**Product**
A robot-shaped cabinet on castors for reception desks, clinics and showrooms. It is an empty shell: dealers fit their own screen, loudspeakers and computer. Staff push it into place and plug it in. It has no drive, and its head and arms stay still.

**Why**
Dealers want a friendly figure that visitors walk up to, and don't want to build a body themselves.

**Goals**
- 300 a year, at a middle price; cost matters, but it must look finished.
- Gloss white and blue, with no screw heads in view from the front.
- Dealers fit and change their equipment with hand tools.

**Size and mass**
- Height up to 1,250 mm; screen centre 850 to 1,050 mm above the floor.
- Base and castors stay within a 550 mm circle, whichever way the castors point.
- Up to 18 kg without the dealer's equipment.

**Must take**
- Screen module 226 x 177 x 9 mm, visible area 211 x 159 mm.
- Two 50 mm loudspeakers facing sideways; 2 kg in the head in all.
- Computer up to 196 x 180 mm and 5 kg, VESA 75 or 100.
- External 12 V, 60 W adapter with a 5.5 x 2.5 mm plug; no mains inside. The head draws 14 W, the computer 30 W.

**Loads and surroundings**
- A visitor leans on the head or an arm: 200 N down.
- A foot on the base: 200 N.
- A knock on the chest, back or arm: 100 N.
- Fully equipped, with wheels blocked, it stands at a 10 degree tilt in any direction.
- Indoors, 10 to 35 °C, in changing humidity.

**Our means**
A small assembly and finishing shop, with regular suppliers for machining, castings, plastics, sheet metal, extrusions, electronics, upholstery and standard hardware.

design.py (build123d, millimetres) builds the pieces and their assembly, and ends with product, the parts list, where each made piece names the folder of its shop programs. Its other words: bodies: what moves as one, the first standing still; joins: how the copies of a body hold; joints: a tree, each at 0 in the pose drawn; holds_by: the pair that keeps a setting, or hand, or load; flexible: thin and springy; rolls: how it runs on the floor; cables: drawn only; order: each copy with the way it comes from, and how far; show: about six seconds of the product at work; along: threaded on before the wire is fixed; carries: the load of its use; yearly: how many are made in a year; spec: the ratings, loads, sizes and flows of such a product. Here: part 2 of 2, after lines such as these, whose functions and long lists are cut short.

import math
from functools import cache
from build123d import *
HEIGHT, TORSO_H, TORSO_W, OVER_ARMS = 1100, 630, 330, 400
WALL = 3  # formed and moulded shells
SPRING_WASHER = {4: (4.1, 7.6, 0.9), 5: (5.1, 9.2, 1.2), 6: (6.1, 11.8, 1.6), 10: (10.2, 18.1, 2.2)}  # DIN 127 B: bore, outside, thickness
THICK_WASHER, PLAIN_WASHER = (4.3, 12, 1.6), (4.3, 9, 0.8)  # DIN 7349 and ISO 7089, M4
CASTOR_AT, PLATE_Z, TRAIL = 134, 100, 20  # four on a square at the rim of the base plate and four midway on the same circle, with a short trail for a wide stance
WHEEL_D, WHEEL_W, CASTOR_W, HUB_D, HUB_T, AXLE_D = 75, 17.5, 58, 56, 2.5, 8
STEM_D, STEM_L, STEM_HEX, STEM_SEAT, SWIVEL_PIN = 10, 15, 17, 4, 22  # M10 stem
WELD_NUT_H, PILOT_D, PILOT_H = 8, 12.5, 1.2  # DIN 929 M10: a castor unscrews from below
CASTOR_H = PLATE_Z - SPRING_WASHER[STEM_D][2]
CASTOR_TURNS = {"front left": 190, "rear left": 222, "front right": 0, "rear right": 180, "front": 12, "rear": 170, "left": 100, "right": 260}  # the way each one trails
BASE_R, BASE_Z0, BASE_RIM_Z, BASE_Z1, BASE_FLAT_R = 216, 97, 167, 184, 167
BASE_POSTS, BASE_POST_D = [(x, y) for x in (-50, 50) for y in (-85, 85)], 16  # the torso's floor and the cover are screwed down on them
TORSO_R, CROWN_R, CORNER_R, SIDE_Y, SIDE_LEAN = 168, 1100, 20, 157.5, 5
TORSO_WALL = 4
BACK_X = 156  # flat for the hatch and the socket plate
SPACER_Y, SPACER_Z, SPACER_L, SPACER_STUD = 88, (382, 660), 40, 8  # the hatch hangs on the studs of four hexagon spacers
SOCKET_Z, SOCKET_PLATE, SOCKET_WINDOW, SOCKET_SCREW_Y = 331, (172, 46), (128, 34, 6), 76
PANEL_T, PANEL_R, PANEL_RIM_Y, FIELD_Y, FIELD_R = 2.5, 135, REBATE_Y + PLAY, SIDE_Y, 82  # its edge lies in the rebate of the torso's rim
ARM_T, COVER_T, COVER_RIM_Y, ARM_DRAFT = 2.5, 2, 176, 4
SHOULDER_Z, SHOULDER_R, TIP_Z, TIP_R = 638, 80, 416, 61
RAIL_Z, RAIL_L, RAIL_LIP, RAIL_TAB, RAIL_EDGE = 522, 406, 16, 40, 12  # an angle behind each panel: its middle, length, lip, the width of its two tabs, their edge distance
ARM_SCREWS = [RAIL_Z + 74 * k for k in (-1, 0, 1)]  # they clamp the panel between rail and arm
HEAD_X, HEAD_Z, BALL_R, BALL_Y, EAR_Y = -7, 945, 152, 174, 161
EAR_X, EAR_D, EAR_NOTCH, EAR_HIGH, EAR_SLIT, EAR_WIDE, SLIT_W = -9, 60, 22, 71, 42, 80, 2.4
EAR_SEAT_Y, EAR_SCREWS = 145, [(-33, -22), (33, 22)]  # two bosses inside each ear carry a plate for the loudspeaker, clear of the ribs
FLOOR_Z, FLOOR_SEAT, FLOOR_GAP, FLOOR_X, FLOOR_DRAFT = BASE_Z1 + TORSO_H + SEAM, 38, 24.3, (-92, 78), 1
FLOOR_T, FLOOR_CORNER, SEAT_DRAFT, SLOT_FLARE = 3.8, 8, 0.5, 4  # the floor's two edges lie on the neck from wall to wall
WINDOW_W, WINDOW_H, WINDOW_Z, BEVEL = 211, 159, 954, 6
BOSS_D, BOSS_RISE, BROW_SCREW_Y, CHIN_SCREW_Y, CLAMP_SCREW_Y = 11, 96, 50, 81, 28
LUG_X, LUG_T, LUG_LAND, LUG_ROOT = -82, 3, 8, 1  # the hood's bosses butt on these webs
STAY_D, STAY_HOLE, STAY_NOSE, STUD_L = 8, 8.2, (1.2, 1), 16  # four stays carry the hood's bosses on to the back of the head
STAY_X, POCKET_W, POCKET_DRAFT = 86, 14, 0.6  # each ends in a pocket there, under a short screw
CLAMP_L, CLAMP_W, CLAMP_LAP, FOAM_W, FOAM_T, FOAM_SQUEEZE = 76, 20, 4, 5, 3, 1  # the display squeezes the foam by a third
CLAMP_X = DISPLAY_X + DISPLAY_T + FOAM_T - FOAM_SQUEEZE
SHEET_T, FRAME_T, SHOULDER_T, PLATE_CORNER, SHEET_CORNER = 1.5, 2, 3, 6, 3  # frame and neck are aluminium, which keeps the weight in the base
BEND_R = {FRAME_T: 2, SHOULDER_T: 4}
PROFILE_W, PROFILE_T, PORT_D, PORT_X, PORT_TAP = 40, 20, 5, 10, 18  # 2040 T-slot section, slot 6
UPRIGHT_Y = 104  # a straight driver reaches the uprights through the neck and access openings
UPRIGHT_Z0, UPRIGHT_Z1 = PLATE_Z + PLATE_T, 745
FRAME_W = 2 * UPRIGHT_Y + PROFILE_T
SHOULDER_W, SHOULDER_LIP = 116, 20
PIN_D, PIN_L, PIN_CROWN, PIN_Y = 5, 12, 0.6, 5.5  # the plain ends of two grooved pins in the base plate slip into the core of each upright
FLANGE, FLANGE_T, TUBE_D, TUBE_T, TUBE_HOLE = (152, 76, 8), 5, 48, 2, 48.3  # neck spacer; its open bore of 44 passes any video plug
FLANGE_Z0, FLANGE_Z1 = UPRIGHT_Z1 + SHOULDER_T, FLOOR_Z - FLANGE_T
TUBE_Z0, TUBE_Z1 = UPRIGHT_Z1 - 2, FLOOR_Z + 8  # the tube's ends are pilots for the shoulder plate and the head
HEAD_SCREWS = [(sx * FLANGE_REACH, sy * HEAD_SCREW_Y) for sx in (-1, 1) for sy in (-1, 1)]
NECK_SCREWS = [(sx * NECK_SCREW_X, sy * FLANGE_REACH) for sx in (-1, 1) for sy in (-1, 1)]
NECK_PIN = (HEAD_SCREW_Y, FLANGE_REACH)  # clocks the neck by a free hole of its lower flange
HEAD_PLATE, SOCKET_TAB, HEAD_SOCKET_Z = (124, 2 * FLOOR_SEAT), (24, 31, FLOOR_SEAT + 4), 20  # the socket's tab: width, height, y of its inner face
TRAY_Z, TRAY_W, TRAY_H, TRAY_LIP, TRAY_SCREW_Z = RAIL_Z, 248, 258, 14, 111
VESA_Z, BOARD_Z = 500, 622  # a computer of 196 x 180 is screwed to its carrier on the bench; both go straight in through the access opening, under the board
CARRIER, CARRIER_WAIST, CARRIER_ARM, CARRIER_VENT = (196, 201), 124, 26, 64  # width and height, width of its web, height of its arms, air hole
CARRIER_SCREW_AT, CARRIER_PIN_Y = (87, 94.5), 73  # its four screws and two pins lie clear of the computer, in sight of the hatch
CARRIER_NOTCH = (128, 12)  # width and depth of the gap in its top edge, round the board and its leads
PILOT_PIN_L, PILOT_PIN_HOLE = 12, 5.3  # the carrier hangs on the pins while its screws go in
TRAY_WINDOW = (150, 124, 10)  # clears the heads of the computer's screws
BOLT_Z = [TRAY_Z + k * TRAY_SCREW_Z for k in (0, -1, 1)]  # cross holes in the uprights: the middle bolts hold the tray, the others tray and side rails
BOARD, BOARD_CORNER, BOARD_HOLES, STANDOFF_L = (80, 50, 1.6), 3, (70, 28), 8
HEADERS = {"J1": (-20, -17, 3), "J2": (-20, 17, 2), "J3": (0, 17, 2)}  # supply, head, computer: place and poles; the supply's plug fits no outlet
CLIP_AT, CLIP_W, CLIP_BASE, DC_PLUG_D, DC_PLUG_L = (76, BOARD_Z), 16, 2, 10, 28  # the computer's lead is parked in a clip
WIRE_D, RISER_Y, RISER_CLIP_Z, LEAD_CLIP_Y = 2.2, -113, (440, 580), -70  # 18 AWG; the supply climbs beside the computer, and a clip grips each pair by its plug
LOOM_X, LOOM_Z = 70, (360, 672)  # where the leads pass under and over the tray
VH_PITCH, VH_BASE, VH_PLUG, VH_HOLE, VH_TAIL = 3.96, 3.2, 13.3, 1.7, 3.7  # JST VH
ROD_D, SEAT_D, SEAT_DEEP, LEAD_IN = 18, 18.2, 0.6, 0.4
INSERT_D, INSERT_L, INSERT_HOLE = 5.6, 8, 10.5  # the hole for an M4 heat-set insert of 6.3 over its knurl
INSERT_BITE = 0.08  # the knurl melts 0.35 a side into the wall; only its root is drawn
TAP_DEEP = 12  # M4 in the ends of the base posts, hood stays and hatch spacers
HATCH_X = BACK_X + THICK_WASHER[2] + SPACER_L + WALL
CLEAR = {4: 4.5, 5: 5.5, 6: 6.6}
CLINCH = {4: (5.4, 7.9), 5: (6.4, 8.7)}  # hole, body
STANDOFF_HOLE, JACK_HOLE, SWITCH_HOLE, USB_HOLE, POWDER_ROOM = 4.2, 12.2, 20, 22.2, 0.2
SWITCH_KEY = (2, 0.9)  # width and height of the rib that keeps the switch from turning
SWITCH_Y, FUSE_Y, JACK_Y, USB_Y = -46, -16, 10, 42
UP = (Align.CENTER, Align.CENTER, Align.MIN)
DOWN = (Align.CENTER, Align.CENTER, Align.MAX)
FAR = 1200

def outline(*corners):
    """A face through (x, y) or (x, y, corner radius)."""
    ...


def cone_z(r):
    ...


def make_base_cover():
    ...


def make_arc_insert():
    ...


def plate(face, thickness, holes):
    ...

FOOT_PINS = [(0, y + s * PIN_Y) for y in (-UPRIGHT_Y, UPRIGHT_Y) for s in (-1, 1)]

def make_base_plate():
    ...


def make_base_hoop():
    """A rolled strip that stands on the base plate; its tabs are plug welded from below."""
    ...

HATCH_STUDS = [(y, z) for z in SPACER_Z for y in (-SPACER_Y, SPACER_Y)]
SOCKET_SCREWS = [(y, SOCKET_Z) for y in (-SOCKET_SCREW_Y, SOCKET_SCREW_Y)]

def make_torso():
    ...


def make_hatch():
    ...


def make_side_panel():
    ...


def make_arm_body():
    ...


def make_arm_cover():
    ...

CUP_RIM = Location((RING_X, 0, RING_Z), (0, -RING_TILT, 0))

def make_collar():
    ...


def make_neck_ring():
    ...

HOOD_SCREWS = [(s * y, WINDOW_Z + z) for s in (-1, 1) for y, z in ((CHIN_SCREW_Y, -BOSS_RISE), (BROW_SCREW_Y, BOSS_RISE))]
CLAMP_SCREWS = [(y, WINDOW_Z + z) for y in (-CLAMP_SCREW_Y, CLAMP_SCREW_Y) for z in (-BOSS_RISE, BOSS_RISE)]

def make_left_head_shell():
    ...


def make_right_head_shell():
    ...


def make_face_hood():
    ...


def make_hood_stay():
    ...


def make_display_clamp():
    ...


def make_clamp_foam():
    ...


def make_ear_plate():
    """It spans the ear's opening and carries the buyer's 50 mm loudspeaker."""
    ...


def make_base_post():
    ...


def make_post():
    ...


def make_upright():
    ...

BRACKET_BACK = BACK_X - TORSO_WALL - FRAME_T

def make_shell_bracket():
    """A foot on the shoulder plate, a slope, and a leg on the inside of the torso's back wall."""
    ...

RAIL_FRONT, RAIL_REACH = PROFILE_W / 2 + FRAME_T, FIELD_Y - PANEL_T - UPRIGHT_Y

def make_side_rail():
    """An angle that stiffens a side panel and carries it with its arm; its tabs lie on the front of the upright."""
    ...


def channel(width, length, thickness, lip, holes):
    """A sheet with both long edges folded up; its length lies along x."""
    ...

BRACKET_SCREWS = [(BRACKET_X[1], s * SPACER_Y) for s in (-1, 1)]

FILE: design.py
def shoulder_holes():
    return [*[(x, y, CLEAR[6]) for x in (-UPRIGHT_Y, UPRIGHT_Y) for y in (-PORT_X, PORT_X)], *[(y, x, CLEAR[5]) for x, y in NECK_SCREWS],
            *[(y, x, CLINCH[4][0]) for x, y in BRACKET_SCREWS], (0, 0, TUBE_HOLE)]


def make_shoulder_plate():
    return channel(SHOULDER_W, FRAME_W, SHOULDER_T, SHOULDER_LIP, shoulder_holes() + [(*NECK_PIN[::-1], PIN_D)])


BOARD_SCREWS = [(sx * BOARD_HOLES[0] / 2, sy * BOARD_HOLES[1] / 2) for sx in (-1, 1) for sy in (-1, 1)]
TRAY_SCREWS = [(x, z - TRAY_Z) for x in (-UPRIGHT_Y, UPRIGHT_Y) for z in sorted(BOLT_Z)]
CARRIER_SCREWS = [(sx * CARRIER_SCREW_AT[0], sy * CARRIER_SCREW_AT[1]) for sx in (-1, 1) for sy in (-1, 1)]
CARRIER_PINS = [(s * CARRIER_PIN_Y, CARRIER_SCREW_AT[1]) for s in (-1, 1)]
TRAY_PINS = [(x, VESA_Z - TRAY_Z + y) for x, y in CARRIER_PINS]
VESA_HOLES = [(sx * a / 2, sy * a / 2) for a in (75, 100) for sx in (-1, 1) for sy in (-1, 1)]  # VESA 75 and 100: clearance for M4 screws into the buyer's computer


def tray_holes():
    return [*[(x, VESA_Z - TRAY_Z + y, CLINCH[4][0]) for x, y in CARRIER_SCREWS], *[(x, y, CLEAR[5]) for x, y in TRAY_SCREWS], *[(x, BOARD_Z - TRAY_Z + y, STANDOFF_HOLE) for x, y in BOARD_SCREWS]]


def tray_window():
    return Pos(0, VESA_Z - TRAY_Z) * RectangleRounded(*TRAY_WINDOW).face()


def make_equipment_tray():
    sheet, opening = channel(TRAY_H, TRAY_W, FRAME_T, TRAY_LIP, tray_holes() + [(x, y, PIN_D) for x, y in TRAY_PINS]), tray_window()
    with BuildPart() as tray:
        add(sheet)
        extrude(opening, FRAME_T, mode=Mode.SUBTRACT)
    return tray.part


def carrier_outline():
    (x, y), web, notch = (size / 2 for size in CARRIER), CARRIER_WAIST / 2, CARRIER_NOTCH[0] / 2
    half = [(x, -y), (x, CARRIER_ARM - y), (web, CARRIER_ARM - y), (web, y - CARRIER_NOTCH[1] - CARRIER_ARM), (x, y - CARRIER_NOTCH[1] - CARRIER_ARM), (x, y), (notch, y), (notch, y - CARRIER_NOTCH[1])]
    return outline(*[(a, b, SHEET_CORNER) for a, b in half], *[(-a, b, SHEET_CORNER) for a, b in half[::-1]])


def carrier_holes():
    return [(0, 0, CARRIER_VENT), *[(x, y, CLEAR[4]) for x, y in VESA_HOLES + CARRIER_SCREWS], *[(x, y, PILOT_PIN_HOLE) for x, y in CARRIER_PINS]]


def make_computer_carrier():
    return plate(carrier_outline(), FRAME_T, carrier_holes())


def flange_holes():
    return [(0, 0, TUBE_HOLE), *[(x, y, CLEAR[5]) for x, y in HEAD_SCREWS]]


def make_neck_flange():
    return plate(RectangleRounded(*FLANGE), FLANGE_T, flange_holes() + [(y, x, CLINCH[5][0]) for x, y in NECK_SCREWS])


def make_neck_tube():
    return plate(Circle(TUBE_D / 2), TUBE_Z1 - TUBE_Z0, [(0, 0, TUBE_D - 2 * TUBE_T)])


def head_plate_holes():
    return [*[(x, y, CLINCH[5][0]) for x, y in HEAD_SCREWS], (0, 0, TUBE_HOLE)]


def make_head_plate():
    """The nut plate on the head's floor, with a tab folded up for the socket."""
    (width, height, y), t, r = SOCKET_TAB, FRAME_T, BEND_R[FRAME_T]
    flat = plate(RectangleRounded(*HEAD_PLATE, PLATE_CORNER), t, head_plate_holes())
    with BuildPart() as sheet:
        with BuildSketch(Plane.YZ):
            add(outline((-FLOOR_SEAT, 0), (-FLOOR_SEAT, t), (-y, t, r), (-y, height), (-y - t, height), (-y - t, 0, r + t)))
        extrude(amount=width / 2, both=True)
        fillet(sheet.edges().filter_by(Axis.Y).group_by(Axis.Z)[-1], SHEET_CORNER)
        with Locations(Location((0, -y, HEAD_SOCKET_Z), (90, 0, 0))):
            Cylinder(JACK_HOLE / 2, 4 * t, mode=Mode.SUBTRACT)
        add(flat)
    return sheet.part


def socket_plate_holes():
    parts = ((FUSE_Y, JACK_HOLE), (JACK_Y, JACK_HOLE), (USB_Y, USB_HOLE))
    return [*[(y, 0, d + POWDER_ROOM) for y, d in parts], *[(y, 0, CLEAR[4]) for y, _ in SOCKET_SCREWS]]


def switch_cutout():
    """A round hole with a notch for the switch's rib."""
    radius = (SWITCH_HOLE + POWDER_ROOM) / 2
    with BuildSketch(mode=Mode.PRIVATE) as cutout:
        with Locations((SWITCH_Y, 0)):
            Circle(radius)
            Rectangle(SWITCH_KEY[0] + 2 * POWDER_ROOM, radius + SWITCH_KEY[1], align=(Align.CENTER, Align.MIN))
    return cutout.face()


def socket_plate_outline():
    return RectangleRounded(*SOCKET_PLATE, PLATE_CORNER).face()


def make_socket_plate():
    return plate(socket_plate_outline() - switch_cutout(), SHEET_T, socket_plate_holes())


def make_power_board():
    pins = [(x + (k - (poles - 1) / 2) * VH_PITCH, y, VH_HOLE) for x, y, poles in HEADERS.values() for k in range(poles)]
    return plate(RectangleRounded(*BOARD[:2], BOARD_CORNER), BOARD[2], pins + [(x, y, 3.2) for x, y in BOARD_SCREWS])


# ---------------------------------------------------------------- bought parts

AXLE_Z = WHEEL_D / 2 - CASTOR_H
CASTOR_BODY_W = CASTOR_W - 2 * WHEEL_W - 0.6


def make_castor_stem():
    with BuildPart() as stem:
        Cylinder(STEM_D / 2, STEM_L, align=UP)
        chamfer(stem.edges().sort_by(Axis.Z)[-1], 1)
        with BuildSketch():
            RegularPolygon(STEM_HEX / 2, 6, major_radius=False)
        extrude(amount=-STEM_SEAT)
        Cylinder(STEM_D / 2, STEM_SEAT + SWIVEL_PIN, align=DOWN)
    return stem.part


def make_castor_body():
    boss_r, boss_h = 14, CASTOR_H - WHEEL_D - STEM_SEAT - 1.5
    with BuildPart() as body:
        with BuildSketch(Plane.XZ):
            with Locations((TRAIL, AXLE_Z)):
                Circle(WHEEL_D / 2 - 2)
            add(outline((-boss_r + 5, -STEM_SEAT - 2), (-boss_r + 5, AXLE_Z + 10), (TRAIL + 20, AXLE_Z + 25), (boss_r - 5, -STEM_SEAT - 2)))
        extrude(amount=CASTOR_BODY_W / 2, both=True)
        with Locations((0, 0, -STEM_SEAT - 0.05)):
            Cylinder(boss_r, boss_h, align=DOWN)  # holds the ball race
        with Locations(Location((TRAIL, 0, AXLE_Z), (90, 0, 0))):
            Cylinder(AXLE_D / 2, CASTOR_W - 4 * HUB_T)
        Cylinder(STEM_D / 2 + 0.05, STEM_SEAT + SWIVEL_PIN + 0.05, align=DOWN, mode=Mode.SUBTRACT)
    return body.part


def make_castor_wheel():
    with BuildPart() as wheel:
        with BuildSketch(Plane.XZ):
            bore, floor = AXLE_D / 2 + 0.05, WHEEL_W - HUB_T
            add(outline((bore, 0), (WHEEL_D / 2, 0, 2.5), (WHEEL_D / 2, WHEEL_W, 7), (HUB_D / 2, WHEEL_W), (HUB_D / 2, floor), (bore, floor)))
        revolve(axis=Axis.Z)
    return wheel.part


def make_castor_hub():
    with BuildPart() as hub:
        with Locations((0, 0, WHEEL_W - HUB_T)):
            Cylinder(HUB_D / 2, HUB_T + 0.5, align=UP)
        fillet(hub.edges().sort_by(Axis.Z)[-1], 1.5)
    return hub.part


def screw(d, length, head_d, head_h, key, crown):
    with BuildPart() as part:
        Cylinder(head_d / 2, head_h, align=UP)
        fillet(part.edges().sort_by(Axis.Z)[-1], crown)
        Cylinder(d / 2, length, align=DOWN)
        chamfer(part.edges().sort_by(Axis.Z)[0], d / 10)
        with BuildSketch(Plane.XY.offset(head_h)):
            RegularPolygon(key / 2, 6, major_radius=False)
        extrude(amount=-0.55 * head_h, mode=Mode.SUBTRACT)
    return part.part


def button_screw(d, length):
    return screw(d, length, 1.9 * d, 0.55 * d, {3: 2, 4: 2.5, 5: 3}[d], 0.45 * d)


def cap_screw(d, length):
    return screw(d, length, {4: 7, 5: 8.5, 6: 10}[d], d, {4: 3, 5: 4, 6: 5}[d], d / 10)


def sleeve(bore, *steps):
    """A turned part of (diameter, from z, to z) steps."""
    with BuildPart() as part:
        for d, z0, z1 in steps:
            with Locations((0, 0, z0)):
                Cylinder(d / 2, z1 - z0, align=UP)
        if bore:
            Cylinder(bore / 2, FAR, mode=Mode.SUBTRACT)
    return part.part


def nut(d, flats, height):
    return plate(RegularPolygon(flats / 2, 6, major_radius=False), height, [(0, 0, d)])


def make_weld_nut():
    return nut(STEM_D, 17, WELD_NUT_H) + sleeve(STEM_D, (PILOT_D, -PILOT_H, 0))


def spring_washer(d):
    """Pressed flat; its split is left out."""
    bore, outside, thickness = SPRING_WASHER[d]
    return sleeve(bore, (outside, 0, thickness))


def flat_washer(bore, outside, thickness):
    return sleeve(bore, (outside, 0, thickness))


def make_flange_nut():
    """DIN 6923 M5; its teeth are left out."""
    return nut(5, 8, 5) + sleeve(5, (11.8, 0, 1))


def make_socket_nut():
    """DIN 6923 M4."""
    return nut(4, 7, 4.65) + sleeve(4, (10, 0, 0.8))


def make_dome_nut():
    """DIN 1587 M4."""
    with BuildPart() as dome:
        Cylinder(3.3, 8, align=UP)
        fillet(dome.edges().sort_by(Axis.Z)[-1], 3.2)
        with BuildSketch():
            RegularPolygon(3.5, 6, major_radius=False)
        extrude(amount=3.2)
        Cylinder(2, 4.8, align=UP, mode=Mode.SUBTRACT)
    return dome.part


def clinch_nut(d):
    hole, body = CLINCH[d]
    return sleeve(d, (hole, -0.9, 0), (body, 0, 2))


def make_stud():
    with BuildPart() as stud:
        Cylinder(2, STUD_L, align=DOWN)  # M4
        chamfer(stud.edges().sort_by(Axis.Z)[0], LEAD_IN)
    return stud.part


def make_pilot_pin():
    """Self-clinching: the sheet flows into a knurled collar under the head; only the knurl's root is drawn."""
    with BuildPart() as pin:
        Cylinder(PIN_D / 2, PILOT_PIN_L, align=UP)
        chamfer(pin.edges().sort_by(Axis.Z)[-1], 1.5)
        Cylinder((PIN_D + INSERT_BITE) / 2, FRAME_T - 0.2, align=UP)
        Cylinder(3.9, 1.1, align=DOWN)
    return pin.part


def make_hatch_spacer():
    """A male-female hexagon spacer, M4."""
    with BuildPart() as spacer:
        with BuildSketch():
            RegularPolygon(3.5, 6, major_radius=False)
        extrude(amount=SPACER_L)
        Cylinder(2, SPACER_STUD, align=DOWN)
        chamfer(spacer.edges().sort_by(Axis.Z)[0], LEAD_IN)
        with Locations((0, 0, SPACER_L)):
            Cylinder(2, TAP_DEEP, align=DOWN, mode=Mode.SUBTRACT)
    return spacer.part


def make_locating_pin():
    """ISO 8745, driven in plain end first until flush. Its grooved half, at z = 0, is drawn as a collar and its crowns as chamfers."""
    with BuildPart() as pin:
        Cylinder(PIN_D / 2, PIN_L, align=DOWN)
        Cylinder((PIN_D + INSERT_BITE) / 2, PIN_L / 2, align=DOWN)
        rims = pin.edges().filter_by(GeomType.CIRCLE).sort_by(Axis.Z)
        chamfer([rims[0], rims[-1]], PIN_CROWN)
    return pin.part


def with_tags(body, z, length, places, size=(2.8, 0.5)):
    with BuildPart() as part:
        add(body)
        with Locations(*[(x, y, z) for x, y in places]):
            Box(*size, length, align=DOWN)
    return part.part


JACK_TAG, FUSE_TAG, SWITCH_TAG, GX_TAG, TAG_Y, GX_PIN = 18.5, 28, 22, 10, 3.5, 2.7  # where the tags end behind the panel


def make_power_inlet():
    """Barrel socket for a 5.5 x 2.5 plug, centre plus."""
    body = sleeve(0, (13.8, 0, 2), (12, -14, 0)) - sleeve(2.45, (6.3, -8, 2))
    return with_tags(body, -14, JACK_TAG - 14, [(0, 0), (0, -TAG_Y)], (2.2, 0.4))


def make_fuse_holder():
    body = sleeve(0, (15, 0, 3), (12, -22, 0)) - sleeve(0, (8, -18, 3))
    return with_tags(body, -22, FUSE_TAG - 22, [(0, -TAG_Y), (0, TAG_Y)])


def make_fuse_cap():
    return sleeve(0, (11, 3, 9), (8, -3, 3), (5.2, -18, -3))


def make_usb_coupler():
    with BuildPart() as coupler:
        add(sleeve(0, (26, 0, 2.5), (22, -28, 0)))
        with Locations((0, -4.2, 2.5), (0, 4.2, 2.5), (0, -4.2, -19), (0, 4.2, -19)):
            Box(12.5, 5.1, 9, align=DOWN, mode=Mode.SUBTRACT)  # USB type A
    return coupler.part


def make_switch_body():
    r = SWITCH_HOLE / 2 - 0.1
    with BuildPart() as body:
        add(with_tags(sleeve(0, (23, 0, 2), (2 * r, -14, 0)), -14, SWITCH_TAG - 14, [(0, -TAG_Y), (0, TAG_Y)], (4.8, 0.8)))
        with BuildSketch(Plane.XZ):
            add(outline((-r - 0.6, -SHEET_T), (1 - r, -12), (r - 1, -12), (r + 0.6, -SHEET_T)))
        extrude(amount=2.5, both=True)  # sprung wings
        with Locations((0, r, 0)):
            Box(SWITCH_KEY[0], 2 * SWITCH_KEY[1], 12, align=DOWN)  # key rib
        Sphere(8.4, mode=Mode.SUBTRACT)
    return body.part


def make_switch_rocker():
    with BuildPart() as rocker:
        Sphere(8.3)
        with BuildSketch(Plane.YZ):
            add(outline((-9, 1.8), (0, 1.8), (9, 5), (9, -2.5), (-9, -5.7)))
        extrude(amount=9, both=True, mode=Mode.INTERSECT)
    return rocker.part


def make_head_socket():
    """GX12 with two sunk female contacts, since it is the live side."""
    with BuildPart() as socket:
        add(sleeve(0, (12, -6.5, 9.5), (15, -2, 0)) - sleeve(8, (9.6, 1, 9.5)))
        with Locations((0, -GX_PIN, -GX_TAG), (0, GX_PIN, -GX_TAG)):
            Cylinder(0.5, GX_TAG, align=UP)
        with Locations((0, -GX_PIN, 1), (0, GX_PIN, 1)):
            Cylinder(0.6, 9, align=UP, mode=Mode.SUBTRACT)
        with Locations((4.8, 0, 1)):
            Box(1.2, 2.2, 9, align=UP, mode=Mode.SUBTRACT)  # keyway
    return socket.part


def make_computer_plug():
    """Barrel plug 5.5 x 2.5, centre plus; its lead leaves at -z."""
    with BuildPart() as plug:
        Cylinder(DC_PLUG_D / 2, DC_PLUG_L)
        fillet(plug.edges().filter_by(GeomType.CIRCLE), 1.5)
        add(sleeve(2.5, (5.5, DC_PLUG_L / 2, DC_PLUG_L / 2 + 9.5)))
    return plug.part


def cable_clip(d):
    """Two sprung jaws on an adhesive base."""
    with BuildPart() as clip:
        with BuildSketch(Plane.YZ):
            with Locations((0, CLIP_BASE + d / 2)):
                Circle(d / 2 + 1.2)
                Circle(d / 2 - 0.02, mode=Mode.SUBTRACT)
                Rectangle(0.8 * d, d, align=(Align.CENTER, Align.MIN), mode=Mode.SUBTRACT)
        extrude(amount=CLIP_W / 4, both=True)
        Box(CLIP_W, CLIP_W, CLIP_BASE - 0.5, align=UP)
    return clip.part


def vh_pins(poles, square):
    with BuildPart() as pins:
        with Locations((0, 0, -VH_TAIL)), GridLocations(VH_PITCH, 0, poles, 1):
            Box(square, square, VH_TAIL + VH_BASE + 7.7, align=UP)
    return pins.part


def make_header(poles=2):
    with BuildPart() as header:
        with Locations((0, -1.4, 0)):
            Box(poles * VH_PITCH, 6.8, VH_BASE, align=UP)
        with Locations((0, 2.85, 0)):
            Box(poles * VH_PITCH - 2.5, 1.7, 9.4, align=UP)  # locking ramp, which keys the plug
        add(vh_pins(poles, 1.14))
    return header.part


def make_plug(poles=2):
    with BuildPart() as plug:
        with Locations((0, -1.3, VH_BASE)):
            Box(poles * VH_PITCH, 6.4, VH_PLUG, align=UP)
        add(vh_pins(poles, 1.1), mode=Mode.SUBTRACT)  # sprung contacts
    return plug.part


# ---------------------------------------------------------------- places

X, Y, Z = Vector(1, 0, 0), Vector(0, 1, 0), Vector(0, 0, 1)


def at(x, y, z, way=Z, across=None):
    """A place whose z points along way."""
    return Location(Plane((x, y, z), x_dir=across or (Y if abs(way.X) > 0.5 else X), z_dir=way))


SIDES = (Rot(0, 0, 180), Location())  # left, right
CASTOR_XY = {"front left": (-1, -1), "rear left": (1, -1), "front right": (-1, 1), "rear right": (1, 1),
             "front": (-math.sqrt(2), 0), "rear": (math.sqrt(2), 0), "left": (0, -math.sqrt(2)), "right": (0, math.sqrt(2))}
CASTORS = [Pos(sx * CASTOR_AT, sy * CASTOR_AT, CASTOR_H) * Rot(0, 0, CASTOR_TURNS[name]) for name, (sx, sy) in CASTOR_XY.items()]
WHEELS = [castor * at(TRAIL, s * (CASTOR_W / 2 - WHEEL_W), AXLE_Z, s * Y) for castor in CASTORS for s in (-1, 1)]
ARM_PLACES = [side * at(0, FIELD_Y, z, Y) for side in SIDES for z in ARM_SCREWS]
PORTS = [(x, y) for y in (-UPRIGHT_Y, UPRIGHT_Y) for x in (-PORT_X, PORT_X)]
RAILS = [at(0, s * (FIELD_Y - PANEL_T), RAIL_Z, -s * Y, s * Z) for s in (-1, 1)]
BOLTS = [(y, z) for z in BOLT_Z for y in (-UPRIGHT_Y, UPRIGHT_Y)]  # two into flange nuts, four into the side rails
TRAY, TRAY_X = at(PROFILE_W / 2, 0, TRAY_Z, X), PROFILE_W / 2 + FRAME_T
ON_TRAY = at(TRAY_X, 0, VESA_Z, X)
ON_BOARD = TRAY * Pos(0, BOARD_Z - TRAY_Z, STANDOFF_L)
PLUGGED = [ON_BOARD * Pos(x, y, BOARD[2]) for x, y, _ in HEADERS.values()]
CLIP = at(TRAY_X, *CLIP_AT, X)
PARKED = CLIP * at(0, 0, CLIP_BASE + DC_PLUG_D / 2, X)
LEAD_CLIPS = [at(TRAY_X, LEAD_CLIP_Y, BOARD_Z + rise, X) for rise in (0, HEADERS["J2"][1])] + [at(TRAY_X, RISER_Y, z, X, Z) for z in RISER_CLIP_Z]
SOCKETS = at(BACK_X + SHEET_T, 0, SOCKET_Z, X)
CLAMPS = [at(CLAMP_X, 0, WINDOW_Z + s * BOSS_RISE, X, -s * Y) for s in (-1, 1)]
EAR_SEATS = [at(EAR_X + x, s * EAR_SEAT_Y, HEAD_Z + z, -s * Y) for s in (-1, 1) for x, z in EAR_SCREWS]
EAR_PLATES = [at(EAR_X, s * (EAR_SEAT_Y - FRAME_T / 2) + FRAME_T / 2, HEAD_Z, -Y) for s in (-1, 1)]  # the same way round in both ears
HEAD_PLATE_Z = FLOOR_Z + FLOOR_T
HEAD_SOCKET = at(0, -SOCKET_TAB[2], HEAD_PLATE_Z + HEAD_SOCKET_Z, -Y, -Z)
FLIP = Rot(180, 0, 0)
ARM_SEATS = [place * Pos(0, 0, -PANEL_T - FRAME_T) * FLIP for place in ARM_PLACES]
FLOOR_SEATS = [at(x, y, BASE_Z1 + TORSO_WALL) for x, y in BASE_POSTS]
BACK_SEATS = [at(x, y, z, -X) for x, z in zip((BACK_X - TORSO_WALL, BRACKET_BACK), SPACER_Z) for y in (-SPACER_Y, SPACER_Y)]
BRACKET_SEATS = [at(x, y, FLANGE_Z0 + FRAME_T) for x, y in BRACKET_SCREWS]
BOLT_SEATS = [at(TRAY_X, y, z, X) for y, z in BOLTS]
NECK_SEATS = [at(x, y, UPRIGHT_Z1, -Z) for x, y in NECK_SCREWS]
HEAD_SEATS = [at(x, y, FLANGE_Z1, -Z) for x, y in HEAD_SCREWS]
FRAME_SEATS = [at(x, y, z, way) for z, way in ((PLATE_Z, -Z), (UPRIGHT_Z1 + SHOULDER_T, Z)) for x, y in PORTS]
ON_WASHER = {d: Pos(0, 0, size[2]) for d, size in SPRING_WASHER.items()}
ON_THICK_WASHER = Pos(0, 0, THICK_WASHER[2])

if __name__ == "__main__":
    stem, castor_body, wheel, hub = make_castor_stem(), make_castor_body(), make_castor_wheel(), make_castor_hub()
    washers, thick_washer, plain_washer = {d: spring_washer(d) for d in SPRING_WASHER}, flat_washer(*THICK_WASHER), flat_washer(*PLAIN_WASHER)
    weld_nut, flange_nut, socket_nut, dome_nut, clinch = make_weld_nut(), make_flange_nut(), make_socket_nut(), make_dome_nut(), {d: clinch_nut(d) for d in CLINCH}
    insert, standoff = sleeve(4, (INSERT_D + INSERT_BITE, -INSERT_L, 0)), sleeve(3, (STANDOFF_HOLE, 0, STANDOFF_L))
    lead_clip, panel_nut = cable_clip(2 * WIRE_D), nut(12, 14, 2)
    m3x6, m4x8, m4x12, m4x16, m5x12, m5x16 = (button_screw(*size) for size in ((3, 6), (4, 8), (4, 12), (4, 16), (5, 12), (5, 16)))
    m5x50, m6x20 = cap_screw(5, 50), cap_screw(6, 20)
    pin, pilot_pin, stud, stay, spacer = make_locating_pin(), make_pilot_pin(), make_stud(), make_hood_stay(), make_hatch_spacer()
    base_post, short_post, rail, ear_plate = make_base_post(), make_post(), make_side_rail(), make_ear_plate()
    upright, bracket, flange, clamp, foam = make_upright(), make_shell_bracket(), make_neck_flange(), make_display_clamp(), make_clamp_foam()
    side_panel, arm_body, arm_cover, header, plug = make_side_panel(), make_arm_body(), make_arm_cover(), make_header(), make_plug()
    assembly = Compound(children=[
        Pos(0, 0, PLATE_Z) * make_base_plate(),  # Base plate-1
        Pos(0, 0, UPRIGHT_Z0) * make_base_hoop(),  # Base hoop-1
        *[at(x, y, PLATE_Z, -Z) * pin for x, y in FOOT_PINS],  # Locating pin
        at(*NECK_PIN, UPRIGHT_Z1, -Z) * pin,  # Locating pin-5
        Location() * make_base_cover(),  # Base cover-1
        Location() * make_arc_insert(),  # Arc insert-1
        *[at(x, y, UPRIGHT_Z0) * base_post for x, y in BASE_POSTS],  # Base post
        *[place * stem for place in CASTORS],  # Castor stem
        *[place * castor_body for place in CASTORS],  # Castor body
        *[place * wheel for place in WHEELS],  # Castor wheel
        *[place * hub for place in WHEELS],  # Castor hub
        *[place * washers[10] for place in CASTORS],  # Castor washer
        *[at(sx * CASTOR_AT, sy * CASTOR_AT, UPRIGHT_Z0) * weld_nut for sx, sy in CASTOR_XY.values()],  # Weld nut
        *[side * Pos(0, UPRIGHT_Y, UPRIGHT_Z0) * upright for side in SIDES],  # Upright
        *[side * side_panel for side in SIDES],  # Side panel
        *[place * rail for place in RAILS],  # Side rail
        *[at(-RAIL_FRONT, y, z, -X) * clinch[5] for y, z in sorted(BOLTS[2:])],  # Rail nut
        *[side * arm_body for side in SIDES],  # Arm body
        *[side * arm_cover for side in SIDES],  # Arm cover
        *[place * short_post for place in ARM_PLACES],  # Post
        *[Pos(0, y, FLANGE_Z0) * bracket for _, y in BRACKET_SCREWS],  # Shell bracket
        *[at(x, y, UPRIGHT_Z1, -Z) * clinch[4] for x, y in BRACKET_SCREWS],  # Clinch nut
        *[at(-PROFILE_W / 2, y, z, -X) * flange_nut for y, z in BOLTS[:2]],  # Flange nut
        at(0, 0, UPRIGHT_Z1 + SHOULDER_T, -Z, Y) * make_shoulder_plate(),  # Shoulder plate-1
        *[at(0, 0, z, Z, along) * flange for z, along in ((FLANGE_Z0, Y), (FLANGE_Z1, X))],  # Neck flange
        at(0, 0, TUBE_Z0) * make_neck_tube(),  # Neck tube-1
        *[at(x, y, FLANGE_Z0 + FLANGE_T) * clinch[5] for x, y in NECK_SCREWS],  # Neck nut
        TRAY * make_equipment_tray(),  # Equipment tray-1
        *[ON_TRAY * Pos(x, y, -FRAME_T) * FLIP * clinch[4] for x, y in CARRIER_SCREWS],  # Clinch nut
        *[ON_TRAY * Pos(x, y, -FRAME_T) * pilot_pin for x, y in CARRIER_PINS],  # Pilot pin
        ON_TRAY * make_computer_carrier(),  # Computer carrier-1
        *[ON_BOARD * Pos(x, y, -STANDOFF_L) * standoff for x, y in BOARD_SCREWS],  # Standoff
        ON_BOARD * make_power_board(),  # Power board-1
        PLUGGED[0] * make_header(HEADERS["J1"][2]),  # Supply header-1
        PLUGGED[0] * make_plug(HEADERS["J1"][2]),  # Supply plug-1
        *[place * header for place in PLUGGED[1:]],  # Header
        *[place * plug for place in PLUGGED[1:]],  # Plug
        CLIP * cable_clip(DC_PLUG_D),  # Cable clip-1
        *[place * lead_clip for place in LEAD_CLIPS],  # Lead clip
        PARKED * make_computer_plug(),  # Computer plug-1
        Location() * make_torso(),  # Torso-1
        *[at(HATCH_X - WALL, y, z, -X) * spacer for y, z in HATCH_STUDS],  # Hatch spacer
        Location() * make_hatch(),  # Hatch-1
        SOCKETS * Pos(0, 0, -SHEET_T) * make_socket_plate(),  # Socket plate-1
        SOCKETS * Pos(SWITCH_Y, 0) * make_switch_body(),  # Switch body-1
        SOCKETS * Pos(SWITCH_Y, 0) * make_switch_rocker(),  # Switch rocker-1
        SOCKETS * Pos(FUSE_Y, 0) * make_fuse_holder(),  # Fuse holder-1
        SOCKETS * Pos(FUSE_Y, 0) * make_fuse_cap(),  # Fuse cap-1
        SOCKETS * Pos(JACK_Y, 0) * make_power_inlet(),  # Power inlet-1
        SOCKETS * Pos(USB_Y, 0) * make_usb_coupler(),  # USB coupler-1
        SOCKETS * Pos(USB_Y, 0, -SHEET_T - 4) * nut(22, 26, 4),  # Coupler nut-1
        *[SOCKETS * Pos(y, 0, -SHEET_T - 2) * panel_nut for y in (FUSE_Y, JACK_Y)],  # Panel nut
        Location() * make_collar(),  # Collar-1
        CUP_RIM * make_neck_ring(),  # Neck ring-1
        Location() * make_left_head_shell(),  # Left head shell-1
        Location() * make_right_head_shell(),  # Right head shell-1
        at(0, 0, HEAD_PLATE_Z) * make_head_plate(),  # Head plate-1
        *[at(x, y, HEAD_PLATE_Z + FRAME_T) * clinch[5] for x, y in HEAD_SCREWS],  # Head nut

        HEAD_SOCKET * make_head_socket(),  # Head socket-1
        HEAD_SOCKET * Pos(0, 0, FRAME_T) * panel_nut,  # Panel nut-3
        Location() * make_face_hood(),  # Face hood-1
        *[at(LUG_X, y, z, X) * stay for y, z in HOOD_SCREWS],  # Hood stay
        *[at(LUG_X - INSERT_L, y, z, -X) * stud for y, z in HOOD_SCREWS],  # Stud
        *[at(HATCH_X, y, z, X) * plain_washer for y, z in HATCH_STUDS],  # Hatch washer
        *[at(HATCH_X + PLAIN_WASHER[2], y, z, X) * dome_nut for y, z in HATCH_STUDS],  # Dome nut
        *[place * clamp for place in CLAMPS],  # Display clamp
        *[place * Pos(0, 0, -FOAM_T) * foam for place in CLAMPS],  # Clamp foam
        *[place * ear_plate for place in EAR_PLATES],  # Ear plate
        *[place * FLIP * insert for place in ARM_PLACES],  # Insert
        *[at(LUG_X, y, z, X) * insert for y, z in HOOD_SCREWS],  # Insert
        *[at(CLAMP_X, y, z, X) * insert for y, z in CLAMP_SCREWS],  # Insert
        *[place * insert for place in EAR_SEATS],  # Insert
        *[ON_BOARD * Pos(x, y, BOARD[2]) * m3x6 for x, y in BOARD_SCREWS],  # Board screw
        *[at(x, y, PLATE_Z, -Z) * m4x12 for x, y in BASE_POSTS],  # Base screw
        *[at(BACK_X + SHEET_T, y, z, X) * m4x12 for y, z in SOCKET_SCREWS],  # Base screw
        *[place * ON_THICK_WASHER * m4x12 for place in BRACKET_SEATS],  # Base screw
        *[at(BACK_X - TORSO_WALL, y, z, -X) * socket_nut for y, z in SOCKET_SCREWS],  # Socket nut
        *[at(STAY_X, y, z, X) * thick_washer for y, z in HOOD_SCREWS],  # Hood washer
        *[at(STAY_X + THICK_WASHER[2], y, z, X) * m4x12 for y, z in HOOD_SCREWS],  # Hood screw
        *[ON_TRAY * Pos(x, y, FRAME_T) * m4x8 for x, y in CARRIER_SCREWS],  # Shell screw
        *[at(CLAMP_X + SHEET_T, y, z, X) * m4x8 for y, z in CLAMP_SCREWS],  # Shell screw
        *[place * Pos(0, 0, FRAME_T) * m4x8 for place in EAR_SEATS],  # Shell screw
        *[place * thick_washer for place in FLOOR_SEATS + BACK_SEATS + BRACKET_SEATS],  # Torso washer
        *[at(BACK_X, y, z, X) * thick_washer for y, z in HATCH_STUDS],  # Torso washer
        *[place * ON_THICK_WASHER * m4x16 for place in FLOOR_SEATS + BACK_SEATS],  # Torso screw
        *[place * washers[4] for place in ARM_SEATS],  # Arm washer
        *[place * ON_WASHER[4] * m4x12 for place in ARM_SEATS],  # Arm screw
        *[place * washers[5] for place in NECK_SEATS + HEAD_SEATS + BOLT_SEATS],  # Spring washer
        *[place * ON_WASHER[5] * m5x50 for place in BOLT_SEATS],  # Tray screw
        *[place * ON_WASHER[5] * m5x12 for place in NECK_SEATS],  # Neck screw
        *[place * ON_WASHER[5] * m5x16 for place in HEAD_SEATS],  # Head screw
        *[place * washers[6] for place in FRAME_SEATS],  # Frame washer
        *[place * ON_WASHER[6] * m6x20 for place in FRAME_SEATS],  # Frame screw
    ])


# ---------------------------------------------------------------- product


def copies(name, first, last=None):
    return [f"{name}-{k}" for k in range(first, (last or first) + 1)]


def put(names, way=None, travel=None, **more):
    return {"put": names, **({"from": list(way), "travel": travel} if way else {}), **more}


def group(name, *steps):
    return {"group": name, "steps": list(steps)}


def made(name, material, finish, **more):
    return {name: {"folder": name.lower().replace(" ", "_"), "material": material, "finish": finish, **more}}


def bought(name, sold_as, material, finish, grams, *threads):
    listed = [{"male": male, "d": d, "pitch": pitch, "from": [0, 0, z0], "to": [0, 0, z1]} for male, d, pitch, z0, z1 in threads]
    return {name: {"bought": sold_as, "material": material, "finish": finish, "grams": grams, **({"threads": listed} if listed else {})}}


def washer(name, d, grams):
    return bought(name, "spring lock washer M{}, DIN 127 B, {} x {} x {}".format(d, *SPRING_WASHER[d]), "zinc steel", "zinc steel", grams)


def paired(first, second, how):
    return [[a, b, how] for a, b in zip(first, second, strict=True)]


def wire(colour, *points):
    """A lead through (point, direction) pairs."""
    return {"d": WIRE_D, "finish": f"{colour} plastic", "through": [["cabinet", list(Vector(p)), list(Vector(way).normalized())] for p, way in points]}


def tag(y, z, depth):
    return (SOCKETS * Pos(y, z, -depth)).position


def pole(k, s):
    """The first (-1) or last (1) pole of plug k."""
    poles = list(HEADERS.values())[k][2]
    return (PLUGGED[k] * Pos(s * (poles - 1) * VH_PITCH / 2, 0, VH_BASE + VH_PLUG)).position


def in_clip(k, s):
    """Where a wire lies in lead clip k; s: -1 plus, 1 minus."""
    return (LEAD_CLIPS[k] * Pos(0, s * WIRE_D / 2, CLIP_BASE + WIRE_D)).position


def clipped_run(k, s):
    """From plug k on the board, in a bow, to its clip."""
    start, clip = pole(k, s), in_clip(k, s)
    return [(start, X), (start + Vector(11 + s, -11 - s, s), -Y), (clip + Vector(14, 17, 0), (-3, -1, 0)), (clip, -Y)]


def up_to_board(s):
    """From the socket plate, under the computer and up beside it to the supply plug."""
    through = [((LOOM_X + 2 * s, 0, LOOM_Z[0] + z), Z) for z in (-12, 8)]
    across = [((LOOM_X + x + 2 * s, y, LOOM_Z[0] + 24), -Y) for x, y in ((-3, -24), (-18, RISER_Y + 24))]
    riser = [(in_clip(2, s) + Vector(16, 0, -40), Z), (in_clip(2, s), Z), (in_clip(3, s) + Vector(0, 0, CLIP_W), Z)]
    return [*through, *across, *riser, *[(point, -Vector(way)) for point, way in clipped_run(0, s)[::-1]]]


def up_to_head(s):
    """From the board over the tray and through the neck to the socket in the head."""
    bow = [(in_clip(1, s) + Vector(22, -22, 0), X), (in_clip(1, s) + Vector(43, 25, 0), Y)]
    over = [((LOOM_X + 2 * s, 0, LOOM_Z[1] + z), Z) for z in (-8, 10)]
    tube = [((2 * s, -TUBE_D / 4, z), Z) for z in (TUBE_Z0 - 8, TUBE_Z1)]
    return [*clipped_run(1, s), *bow, *over, *tube, ((HEAD_SOCKET * Pos(0, s * GX_PIN, -GX_TAG)).position, -Y)]


def to_computer(s):
    """From the board, in a service loop, to the barrel plug above the computer's place."""
    start, end = pole(2, s), (PARKED * Pos(0, 1.2 * s, -DC_PLUG_L / 2)).position
    return [(start, X), (start + Vector(70, 14, -14), (0, 1, -1)), (end + Vector(24, -24, -4), -X), (end, Y)]


def locked(screws, washers, way, travel, *onward):
    """Screws that come with their washers captive; onward: the further moves to a side opening."""
    pairs = [group(f"{screw} with washer", put([screw]), put([ring], -way, travel)) for screw, ring in zip(screws, washers, strict=True)]
    route = {"path": [list(move) for move in (way * travel, *onward)]} if onward else {"way": way, "travel": travel}
    return *pairs, *[put([f"@{screw} with washer"], **route) for screw in screws]


def side_steps(k):
    """Rail, panel and arm are screwed together on the bench, and bolted to their upright through the access opening; k: 1 left, 2 right."""
    out, n = (-Y, Y)[k - 1], (3 * k - 2, 3 * k)
    return (group(f"arm {k}", put(copies("Arm body", k)), put(copies("Post", *n), -out, 60), put(copies("Insert", *n), -out, 20), put(copies("Arm cover", k), out, 40)),
            group(f"rail {k}", put(copies("Side rail", k)), put(copies("Rail nut", 2 * k - 1, 2 * k), -X, 20)),
            group(f"side {k}", put([f"@arm {k}"]), put(copies("Side panel", k), -out, 30), put([f"@rail {k}"], -out, 30), *locked(copies("Arm screw", *n), copies("Arm washer", *n), -out, 80)),
            put([f"@side {k}"], out, 100), *locked([f"Tray screw-{k + j}" for j in (2, 4)], [f"Spring washer-{k + j}" for j in (10, 12)], X, 200))


WHITE, BLUE, GREY, FRAME_COAT = "white paint", "#16289c paint", "#6f747a plastic", "dark grey paint"
CASTOR = f"twin-wheel castor 75, M10 x 15, offset {TRAIL}, 60 kg"
SWITCH = "round rocker switch with key rib, hole 20, on-off, 10 A 250 V"
FUSE = "panel fuse holder M12, with fuse 5 x 20, T 5 A"
WASHER = "thick washer DIN 7349 M4, 12 x 1.6, zinc steel"
SWIVELS = [f"{name} swivel" for name in CASTOR_XY]
WHEEL_NAMES = [f"{name} wheel {k}" for name in CASTOR_XY for k in (1, 2)]

product = {
    "name": "Reception robot shell on castors",
    "yearly": 300,
    "pieces": {
        **made("Torso", "PP", WHITE), **made("Hatch", "ABS", WHITE), **made("Base cover", "ABS", WHITE),
        **made("Side panel", "ABS", BLUE), **made("Arm body", "ABS", BLUE), **made("Arm cover", "ABS", WHITE), **made("Collar", "ABS", BLUE),
        **made("Left head shell", "ABS", WHITE, inside=GREY), **made("Right head shell", "ABS", WHITE, inside=GREY), **made("Face hood", "ABS", BLUE),
        **made("Arc insert", "acrylic", "black plastic"), **made("Neck ring", "ABS", "black plastic"),
        **made("Side rail", "aluminium 5052-H32", "aluminium"), **made("Computer carrier", "aluminium 5052-H32", "aluminium"),
        **made("Hood stay", "aluminium 6061-T6", "#16289c anodised aluminium"), **made("Base hoop", "mild steel S235", FRAME_COAT),
        **made("Base post", "aluminium 6061-T6", "aluminium"), **made("Post", "ABS", "white plastic"),
        **made("Base plate", "mild steel S235", FRAME_COAT), **made("Upright", "aluminium 6063-T6", "aluminium"), **made("Shell bracket", "aluminium 5052-H32", "aluminium"),
        **made("Shoulder plate", "aluminium 5052-H32", "aluminium"), **made("Equipment tray", "aluminium 5052-H32", "aluminium"), **made("Socket plate", "steel DC01", FRAME_COAT),
        **made("Neck flange", "aluminium 5052-H32", "aluminium"), **made("Neck tube", "aluminium 6061-T6", "aluminium"), **made("Head plate", "aluminium 5052-H32", "aluminium"),
        **made("Ear plate", "aluminium 5052-H32", FRAME_COAT),
        **made("Display clamp", "galvanised steel DX51D", "zinc steel"), **made("Clamp foam", "foam", "black rubber"), **made("Power board", "FR4", "green plastic"),
        **bought("Castor stem", CASTOR, "steel", "zinc steel", 30, (True, STEM_D, 1.5, 0, STEM_L)), **bought("Castor body", CASTOR, "pa6", "#c9c7bd plastic", 100),
        **bought("Castor wheel", CASTOR, "pa6, polyurethane tread", "#2b2925 rubber", 60), **bought("Castor hub", CASTOR, "pa6", "#c9c7b4 plastic", 7),
        **bought("Flange nut", "serrated flange nut M5, class 8, zinc plated, DIN 6923", "steel, class 8", "zinc steel", 2.1, (False, 5, 0.8, 0, 5)),
        **bought("Locating pin", f"grooved pin ISO 8745 {PIN_D} x {PIN_L}, half-length taper grooves, plain end h11", "zinc steel", "zinc steel", 1.8),
        **bought("Pilot pin", "self-clinching pilot pin 5 x 12 with head and knurled collar, for a 5 hole", "zinc steel", "zinc steel", 2.2),
        **bought("Insert", "knurled heat-set insert M4 x 8, 6.3 over the knurl, for a 5.6 hole", "brass", "brass", 1.1, (False, 4, 0.7, 0, -INSERT_L)),
        **bought("Hatch spacer", "brass hexagon spacer M4 x 40 with an 8 mm stud", "brass", "brass", 14, (True, 4, 0.7, 0, -SPACER_STUD), (False, 4, 0.7, SPACER_L, SPACER_L - TAP_DEEP)),
        **bought("Socket nut", "flange nut M4, class 8, zinc plated, DIN 6923", "steel, class 8", "zinc steel", 1.3, (False, 4, 0.7, 0, 4.65)),
        **bought("Hood washer", WASHER, "zinc steel", "zinc steel", 1.2), **bought("Torso washer", WASHER, "zinc steel", "zinc steel", 1.2),
        **bought("Weld nut", "hexagon weld nut DIN 929 M10", "mild steel", FRAME_COAT, 11, (False, STEM_D, 1.5, -PILOT_H, WELD_NUT_H)),
        **washer("Arm washer", 4, 0.2), **washer("Spring washer", 5, 0.4), **washer("Frame washer", 6, 0.8), **washer("Castor washer", 10, 2.5),
        **bought("Switch body", SWITCH, "pa6", "black plastic", 4), **bought("Switch rocker", SWITCH, "pc", "black plastic", 1.6),
        **bought("Fuse holder", FUSE, "pa6", "black plastic", 5, (True, 12, 1, -12, 0), (False, 8, 0.75, 3, -5)), **bought("Fuse cap", FUSE, "pa6", "black plastic", 2, (True, 8, 0.75, 3, -3)),
        **bought("Power inlet", "panel power jack for a 5.5 x 2.5 barrel plug, bush M12 x 1, 24 V 5 A", "pa6", "black plastic", 2.6, (True, 12, 1, -14, 0)),
        **bought("USB coupler", "twin USB A feed-through coupler, panel, M22", "pa6", "black plastic", 16, (True, 22, 1, -14, 0)),
        **bought("Coupler nut", "panel nut M22 x 1", "pa6", "black plastic", 1, (False, 22, 1, 0, 4)),
        **bought("Panel nut", "panel nut M12 x 1", "brass", "nickel", 1, (False, 12, 1, 0, 2)),
        **bought("Head socket", "GX12 panel socket with 2 female contacts, 125 V, 5 A", "zinc alloy", "nickel", 6, (True, 12, 1, 0, 9.5)),
        **bought("Header", "JST VH header B2P-VH, 2 poles, 10 A", "pa6", "white plastic", 0.6), **bought("Plug", "JST VH plug VHR-2N with crimp contacts, 10 A", "pa6", "white plastic", 0.9),
        **bought("Supply header", "JST VH header B3P-VH, 3 poles, 10 A", "pa6", "white plastic", 0.9), **bought("Supply plug", "JST VH plug VHR-3N with crimp contacts, 10 A", "pa6", "white plastic", 1.3),
        **bought("Computer plug", "moulded barrel plug 5.5 x 2.5 on its lead, 24 V 5 A", "pvc", "black plastic", 5),
        "Cable clip": {"bought": "self-adhesive nylon clip for 10 mm", "material": "pa6", "finish": "white plastic", "grams": 0.8, "flexible": True},
        "Lead clip": {"bought": "self-adhesive nylon clip for 4 mm", "material": "pa6", "finish": "white plastic", "grams": 0.5, "flexible": True},
        **{name: {"bought": size} for name, size in {
            "Stud": "ROD M4x16", "Dome nut": "DIN1587 M4", "Clinch nut": "CLINCH M4", "Head nut": "CLINCH M5", "Neck nut": "CLINCH M5", "Standoff": "STANDOFF M3x8",
            "Rail nut": "CLINCH M5", "Hatch washer": "ISO7089 M4", "Board screw": "ISO7380 M3x6", "Shell screw": "ISO7380 M4x8", "Hood screw": "ISO7380 M4x12", "Base screw": "ISO7380 M4x12",
            "Arm screw": "ISO7380 M4x12", "Torso screw": "ISO7380 M4x16", "Tray screw": "ISO4762 M5x50", "Neck screw": "ISO7380 M5x12", "Head screw": "ISO7380 M5x16", "Frame screw": "ISO4762 M6x20"}.items()},
    },
    "bodies": {
        "cabinet": ["Base plate-1"],
        **{name: copies("Castor body", k) for k, name in enumerate(SWIVELS, 1)},
        **{name: copies("Castor wheel", k) + copies("Castor hub", k) for k, name in enumerate(WHEEL_NAMES, 1)},
        "rocker": ["Switch rocker-1"],
    },
    # The neck is TIG welded, the hoop MAG welded, and the castors' nuts are projection welded.
    "joins": [
        ["Arc insert-1", "Base cover-1", "glue"], ["Left head shell-1", "Right head shell-1", "glue"],  # methacrylate
        *paired(copies("Post", 1, 6), ["Arm body-1"] * 3 + ["Arm body-2"] * 3, "glue"),  # methacrylate
        *paired(copies("Arm cover", 1, 2), copies("Arm body", 1, 2), "glue"),  # methacrylate
        ["Neck ring-1", "Collar-1", "glue"],  # methacrylate
        ["Collar-1", "Torso-1", "glue"],  # two-part acrylic for polyolefins (DP8010 type), which is its own primer, on flame-treated PP
        *paired(copies("Side rail", 1, 2), copies("Side panel", 1, 2), "glue"),  # a bead of elastic polyurethane along both edges
        *paired(copies("Clamp foam", 1, 2), copies("Display clamp", 1, 2), "glue"),  # self-adhesive
        *paired(copies("Insert", 1, 18), copies("Post", 1, 6) + ["Face hood-1"] * 8 + ["Left head shell-1"] * 2 + ["Right head shell-1"] * 2, "press"),
        *paired(copies("Clinch nut", 1, 6), ["Shoulder plate-1"] * 2 + ["Equipment tray-1"] * 4, "press"),
        *paired(copies("Rail nut", 1, 4), ["Side rail-1"] * 2 + ["Side rail-2"] * 2, "press"),
        *paired(copies("Pilot pin", 1, 2), ["Equipment tray-1"] * 2, "press"),
        *paired(copies("Neck nut", 1, 4), ["Neck flange-1"] * 4, "press"),
        *paired(copies("Head nut", 1, 4), ["Head plate-1"] * 4, "press"),
        *paired(copies("Locating pin", 1, 5), ["Base plate-1"] * 4 + ["Shoulder plate-1"], "press"),
        ["Base hoop-1", "Base plate-1", "weld"],
        *paired(copies("Standoff", 1, 4), ["Equipment tray-1"] * 4, "press"),
        *paired(copies("Neck flange", 1, 2), ["Neck tube-1"] * 2, "weld"),
        *paired(copies("Weld nut", 1, 8), ["Base plate-1"] * 8, "weld"),
        *paired(["Supply header-1", *copies("Header", 1, 2)], ["Power board-1"] * 3, "solder"),
        ["Supply plug-1", "Supply header-1", "press"], *paired(copies("Plug", 1, 2), copies("Header", 1, 2), "press"),
        *paired(["Cable clip-1", *copies("Lead clip", 1, 4)], ["Equipment tray-1"] * 5, "glue"),
        ["Computer plug-1", "Cable clip-1", "clamp"],
        ["Switch body-1", "Socket plate-1", "snap"],
    ],
    "joints": [
        *[{"name": name, "type": "hinge", "on": "cabinet", "moves": name, "at": list(place.position), "axis": [0, 0, 1]} for name, place in zip(SWIVELS, CASTORS)],
        *[{"name": name, "type": "hinge", "on": SWIVELS[k // 2], "moves": name, "at": list(place.position), "axis": list(CASTORS[k // 2].y_axis.direction)} for k, (name, place) in enumerate(zip(WHEEL_NAMES, WHEELS))],
        {"name": "main switch", "type": "hinge", "on": "cabinet", "moves": "rocker", "at": list(tag(SWITCH_Y, 0, 0)), "axis": [0, -1, 0], "range": [0, 20], "holds_by": ["Switch rocker-1", "Switch body-1"]},
    ],
    "rolls": {"along": [1, 0, 0], "wheels": [[name, f"Castor wheel-{k}"] for k, name in enumerate(WHEEL_NAMES, 1)]},
    # One rail: 12 V, 5 A from an external adapter. Inlet > fuse T 5 A > main switch > power board J1; the switch cuts everything.
    # J2, 1.2 A behind a 2 A 16 V polyfuse: up the neck to the head socket, for the buyer's display and speakers.
    # J3, 2.5 A behind a 4 A 16 V polyfuse: to the barrel plug on the tray, for the buyer's computer, whose own USB and video leads
    # go with their plugs through the neck's open bore. There are no motors.
    "cables": [
        wire("red", (tag(JACK_Y, 0, JACK_TAG), -X), (tag((JACK_Y + FUSE_Y) / 2, -2, FUSE_TAG + 14), -Y), (tag(FUSE_Y, -TAG_Y, FUSE_TAG), X)),
        wire("red", (tag(FUSE_Y, TAG_Y, FUSE_TAG), -X), (tag((FUSE_Y + SWITCH_Y) / 2, TAG_Y, FUSE_TAG + 15), -Y), (tag(SWITCH_Y, TAG_Y, SWITCH_TAG), X)),
        wire("red", (tag(SWITCH_Y, -TAG_Y, SWITCH_TAG), -X), (tag(SWITCH_Y / 2 - 6, -TAG_Y, 70), (-2, 2, 1)), *up_to_board(-1)),
        wire("black", (tag(JACK_Y, -TAG_Y, JACK_TAG), -X), (tag(JACK_Y, -6, 62), -X), *up_to_board(1)),
        wire("red", *up_to_head(-1)),
        wire("black", *up_to_head(1)),
        wire("red", *to_computer(-1)),
        wire("black", *to_computer(1)),
    ],
    "order": [
        # The plate lies in a stand that is open below, until the castors go on
        put(["Base plate-1"]), put(copies("Weld nut", 1, 8), Z, 20), put(["Base hoop-1"], Z, 20), put(copies("Locating pin", 1, 4), -Z, 30),
        put(copies("Upright", 1, 2), Z, 100), *locked(copies("Frame screw", 1, 4), copies("Frame washer", 1, 4), -Z, 30),
        put(copies("Base post", 1, 4), Z, 100), put(copies("Base screw", 1, 4), -Z, 20),
        group("base cover", put(["Base cover-1"]), put(["Arc insert-1"], Z, 30)),
        put(["@base cover"], Z, 700),
        group("torso", put(["Torso-1"]), put(copies("Shell bracket", 1, 2), path=[[-70, 0, -50], [0, 280, 0]]), *locked(copies("Torso screw", 5, 8), copies("Torso washer", 5, 8), -X, 80, 280 * Y),
              put(copies("Torso washer", 11, 14), X, 20), put(copies("Hatch spacer", 1, 4), X, 20)),
        put(["@torso"], Z, 600), *locked(copies("Torso screw", 1, 4), copies("Torso washer", 1, 4), Z, 80, 280 * Y),
        put(copies("Castor washer", 1, 8), -Z, 20),
        *[put(copies("Castor stem", k) + copies("Castor body", k) + copies("Castor wheel", 2 * k - 1, 2 * k) + copies("Castor hub", 2 * k - 1, 2 * k), -Z, 40) for k in range(1, 9)],
        group("shoulders", put(["Shoulder plate-1"]), put(["Locating pin-5"], -Z, 30), put(copies("Clinch nut", 1, 2), -Z, 30)),
        put(["@shoulders"], path=[[-3, 0, 0], [0, 290, 0]]), *locked(copies("Frame screw", 5, 8), copies("Frame washer", 5, 8), Z, 100),
        *locked(copies("Base screw", 7, 8), copies("Torso washer", 9, 10), Z, 100),
        group("collar", put(["Collar-1"]), put(["Neck ring-1"], Z, 20)),
        put(["@collar"], Z, 150),
        group("neck", put(["Neck tube-1"]), put(["Neck flange-1"], -Z, 20), put(["Neck flange-2"], Z, 20), put(copies("Neck nut", 1, 4), Z, 80)),
        group("head plate", put(["Head plate-1"]), put(copies("Head nut", 1, 4), Z, 20), put(["Head socket-1"], Y, 30), put(["Panel nut-3"], -Y, 20)),
        *[group(f"{side} half", put([f"{side} head shell-1"]), put(copies("Insert", 13 + 2 * k, 14 + 2 * k), way, 160), put(copies("Ear plate", k), way, 160),
                put(copies("Shell screw", 7 + 2 * k, 8 + 2 * k), way, 160)) for k, side, way in ((1, "Left", Y), (2, "Right", -Y))],
        group("head", put(["@Left half"]), put(["@head plate"], Y, 100), put(["@Right half"], Y, 60), put(["@neck"], -Z, 30),
              *locked(copies("Head screw", 1, 4), copies("Spring washer", 5, 8), -Z, 100)),
        put(["@head"], Z, 120), *locked(copies("Neck screw", 1, 4), copies("Spring washer", 1, 4), -Z, 60, -50 * X, 280 * Y),
        group("board", put(["Power board-1"]), put(["Supply header-1", *copies("Header", 1, 2)], X, 20)),
        group("tray", put(["Equipment tray-1"]), put(copies("Standoff", 1, 4) + copies("Clinch nut", 3, 6) + copies("Pilot pin", 1, 2), -X, 20), put(["@board"], X, 20), put(copies("Board screw", 1, 4), X, 20),
              put(["Cable clip-1", *copies("Lead clip", 1, 4)], X, 20)),
        put(["@tray"], path=[[20, 0, 0], [0, 300, 0]]), *locked(copies("Tray screw", 1, 2), copies("Spring washer", 9, 10), X, 200), put(copies("Flange nut", 1, 2), -X, 30),
        group("socket plate", put(["Socket plate-1"]), put(["Switch body-1", "Switch rocker-1"], X, 30), put(["Fuse holder-1", "Fuse cap-1"], X, 40), put(["Power inlet-1", "USB coupler-1"], X, 40),
              put(["Coupler nut-1", *copies("Panel nut", 1, 2)], -X, 40)),
        put(["@socket plate"], X, 50), put(copies("Base screw", 5, 6), X, 20), put(copies("Socket nut", 1, 2), -X, 30),
        *side_steps(1), *side_steps(2),
        *[group(f"display clamp {k}", put(copies("Display clamp", k)), put(copies("Clamp foam", k), -X, 10)) for k in (1, 2)],
        group("face", put(["Face hood-1"]), put(copies("Insert", 7, 14), X, 140), put(["@display clamp 1"], X, 140), put(["@display clamp 2"], X, 140), put(copies("Shell screw", 5, 8), X, 140),
              put(copies("Stud", 1, 4), X, 140), put(copies("Hood stay", 1, 4), X, 140)),
        put(["@face"], -X, 320), *locked(copies("Hood screw", 1, 4), copies("Hood washer", 1, 4), X, 80),
        put(["Supply plug-1", *copies("Plug", 1, 2)], X, 170), put(["Computer plug-1"], X, 170),
        put(["Computer carrier-1"], X, 200), put(copies("Shell screw", 1, 4), X, 200),
        put(["Hatch-1"], X, 60), put(copies("Hatch washer", 1, 4), X, 20), put(copies("Dome nut", 1, 4), X, 20),
    ],
    "show": [
        {"move": {name: 180 - turn for name, turn in zip(SWIVELS, CASTOR_TURNS.values())}, "seconds": 0.8},
        {"move": {"roll": 350}, "seconds": 1.8},
        {"move": {name: 360 - turn for name, turn in zip(SWIVELS, CASTOR_TURNS.values())}, "seconds": 1.2},
        {"move": {"roll": 0}, "seconds": 1.8},
        {"move": {"main switch": 20}, "seconds": 0.5},
    ],
    "carries": [{"on": ["Face hood-1"], "newtons": 20}, {"on": ["Ear plate-1"], "newtons": 2}, {"on": ["Ear plate-2"], "newtons": 2},
                {"on": ["Computer carrier-1"], "newtons": 50}],  # display, taken at the head's full 2 kg; loudspeakers; computer
    "spec": {
        "size": [2 * BASE_R, 2 * BASE_R, HEIGHT], "mates": [["Computer carrier-1", "VESA 100"]],
        "grams": 17300,
        "volts": 12, "watts": 60,  # the adapter's rating; the buyer's parts draw about 44 W
        "loads": [  # a visitor leans on the head or on an arm; a knock on the chest, the back pack and an arm; a foot on the base, over a castor and between two
            {"on": "Left head shell-1", "newtons": 200, "way": [0, 0, -1], "at": [HEAD_X + 20, -10, HEAD_Z + BALL_R - 2]},
            {"on": "Arm body-1", "newtons": 200, "way": [0, 0, -1], "at": [0, -COVER_RIM_Y + 6, SHOULDER_Z + SHOULDER_R - 4]},
            {"on": "Torso-1", "newtons": 100, "way": [1, 0, 0], "at": [-TORSO_R, 0, TRAY_Z]},
            {"on": "Hatch-1", "newtons": 100, "way": [-1, 0, 0], "at": [HATCH_X, 0, TRAY_Z]},
            {"on": "Arm cover-1", "newtons": 100, "way": [0, 1, 0], "at": [0, -OVER_ARMS / 2, SHOULDER_Z]},
            {"on": "Base cover-1", "newtons": 200, "way": [0, 0, -1], "at": [CASTOR_AT, CASTOR_AT, cone_z(math.hypot(CASTOR_AT, CASTOR_AT))]},
            {"on": "Base cover-1", "newtons": 200, "way": [0, 0, -1], "at": [*tuple(Vector(-200, 0).rotate(Axis.Z, 22.5))[:2], cone_z(200)]},
        ],
    },
}
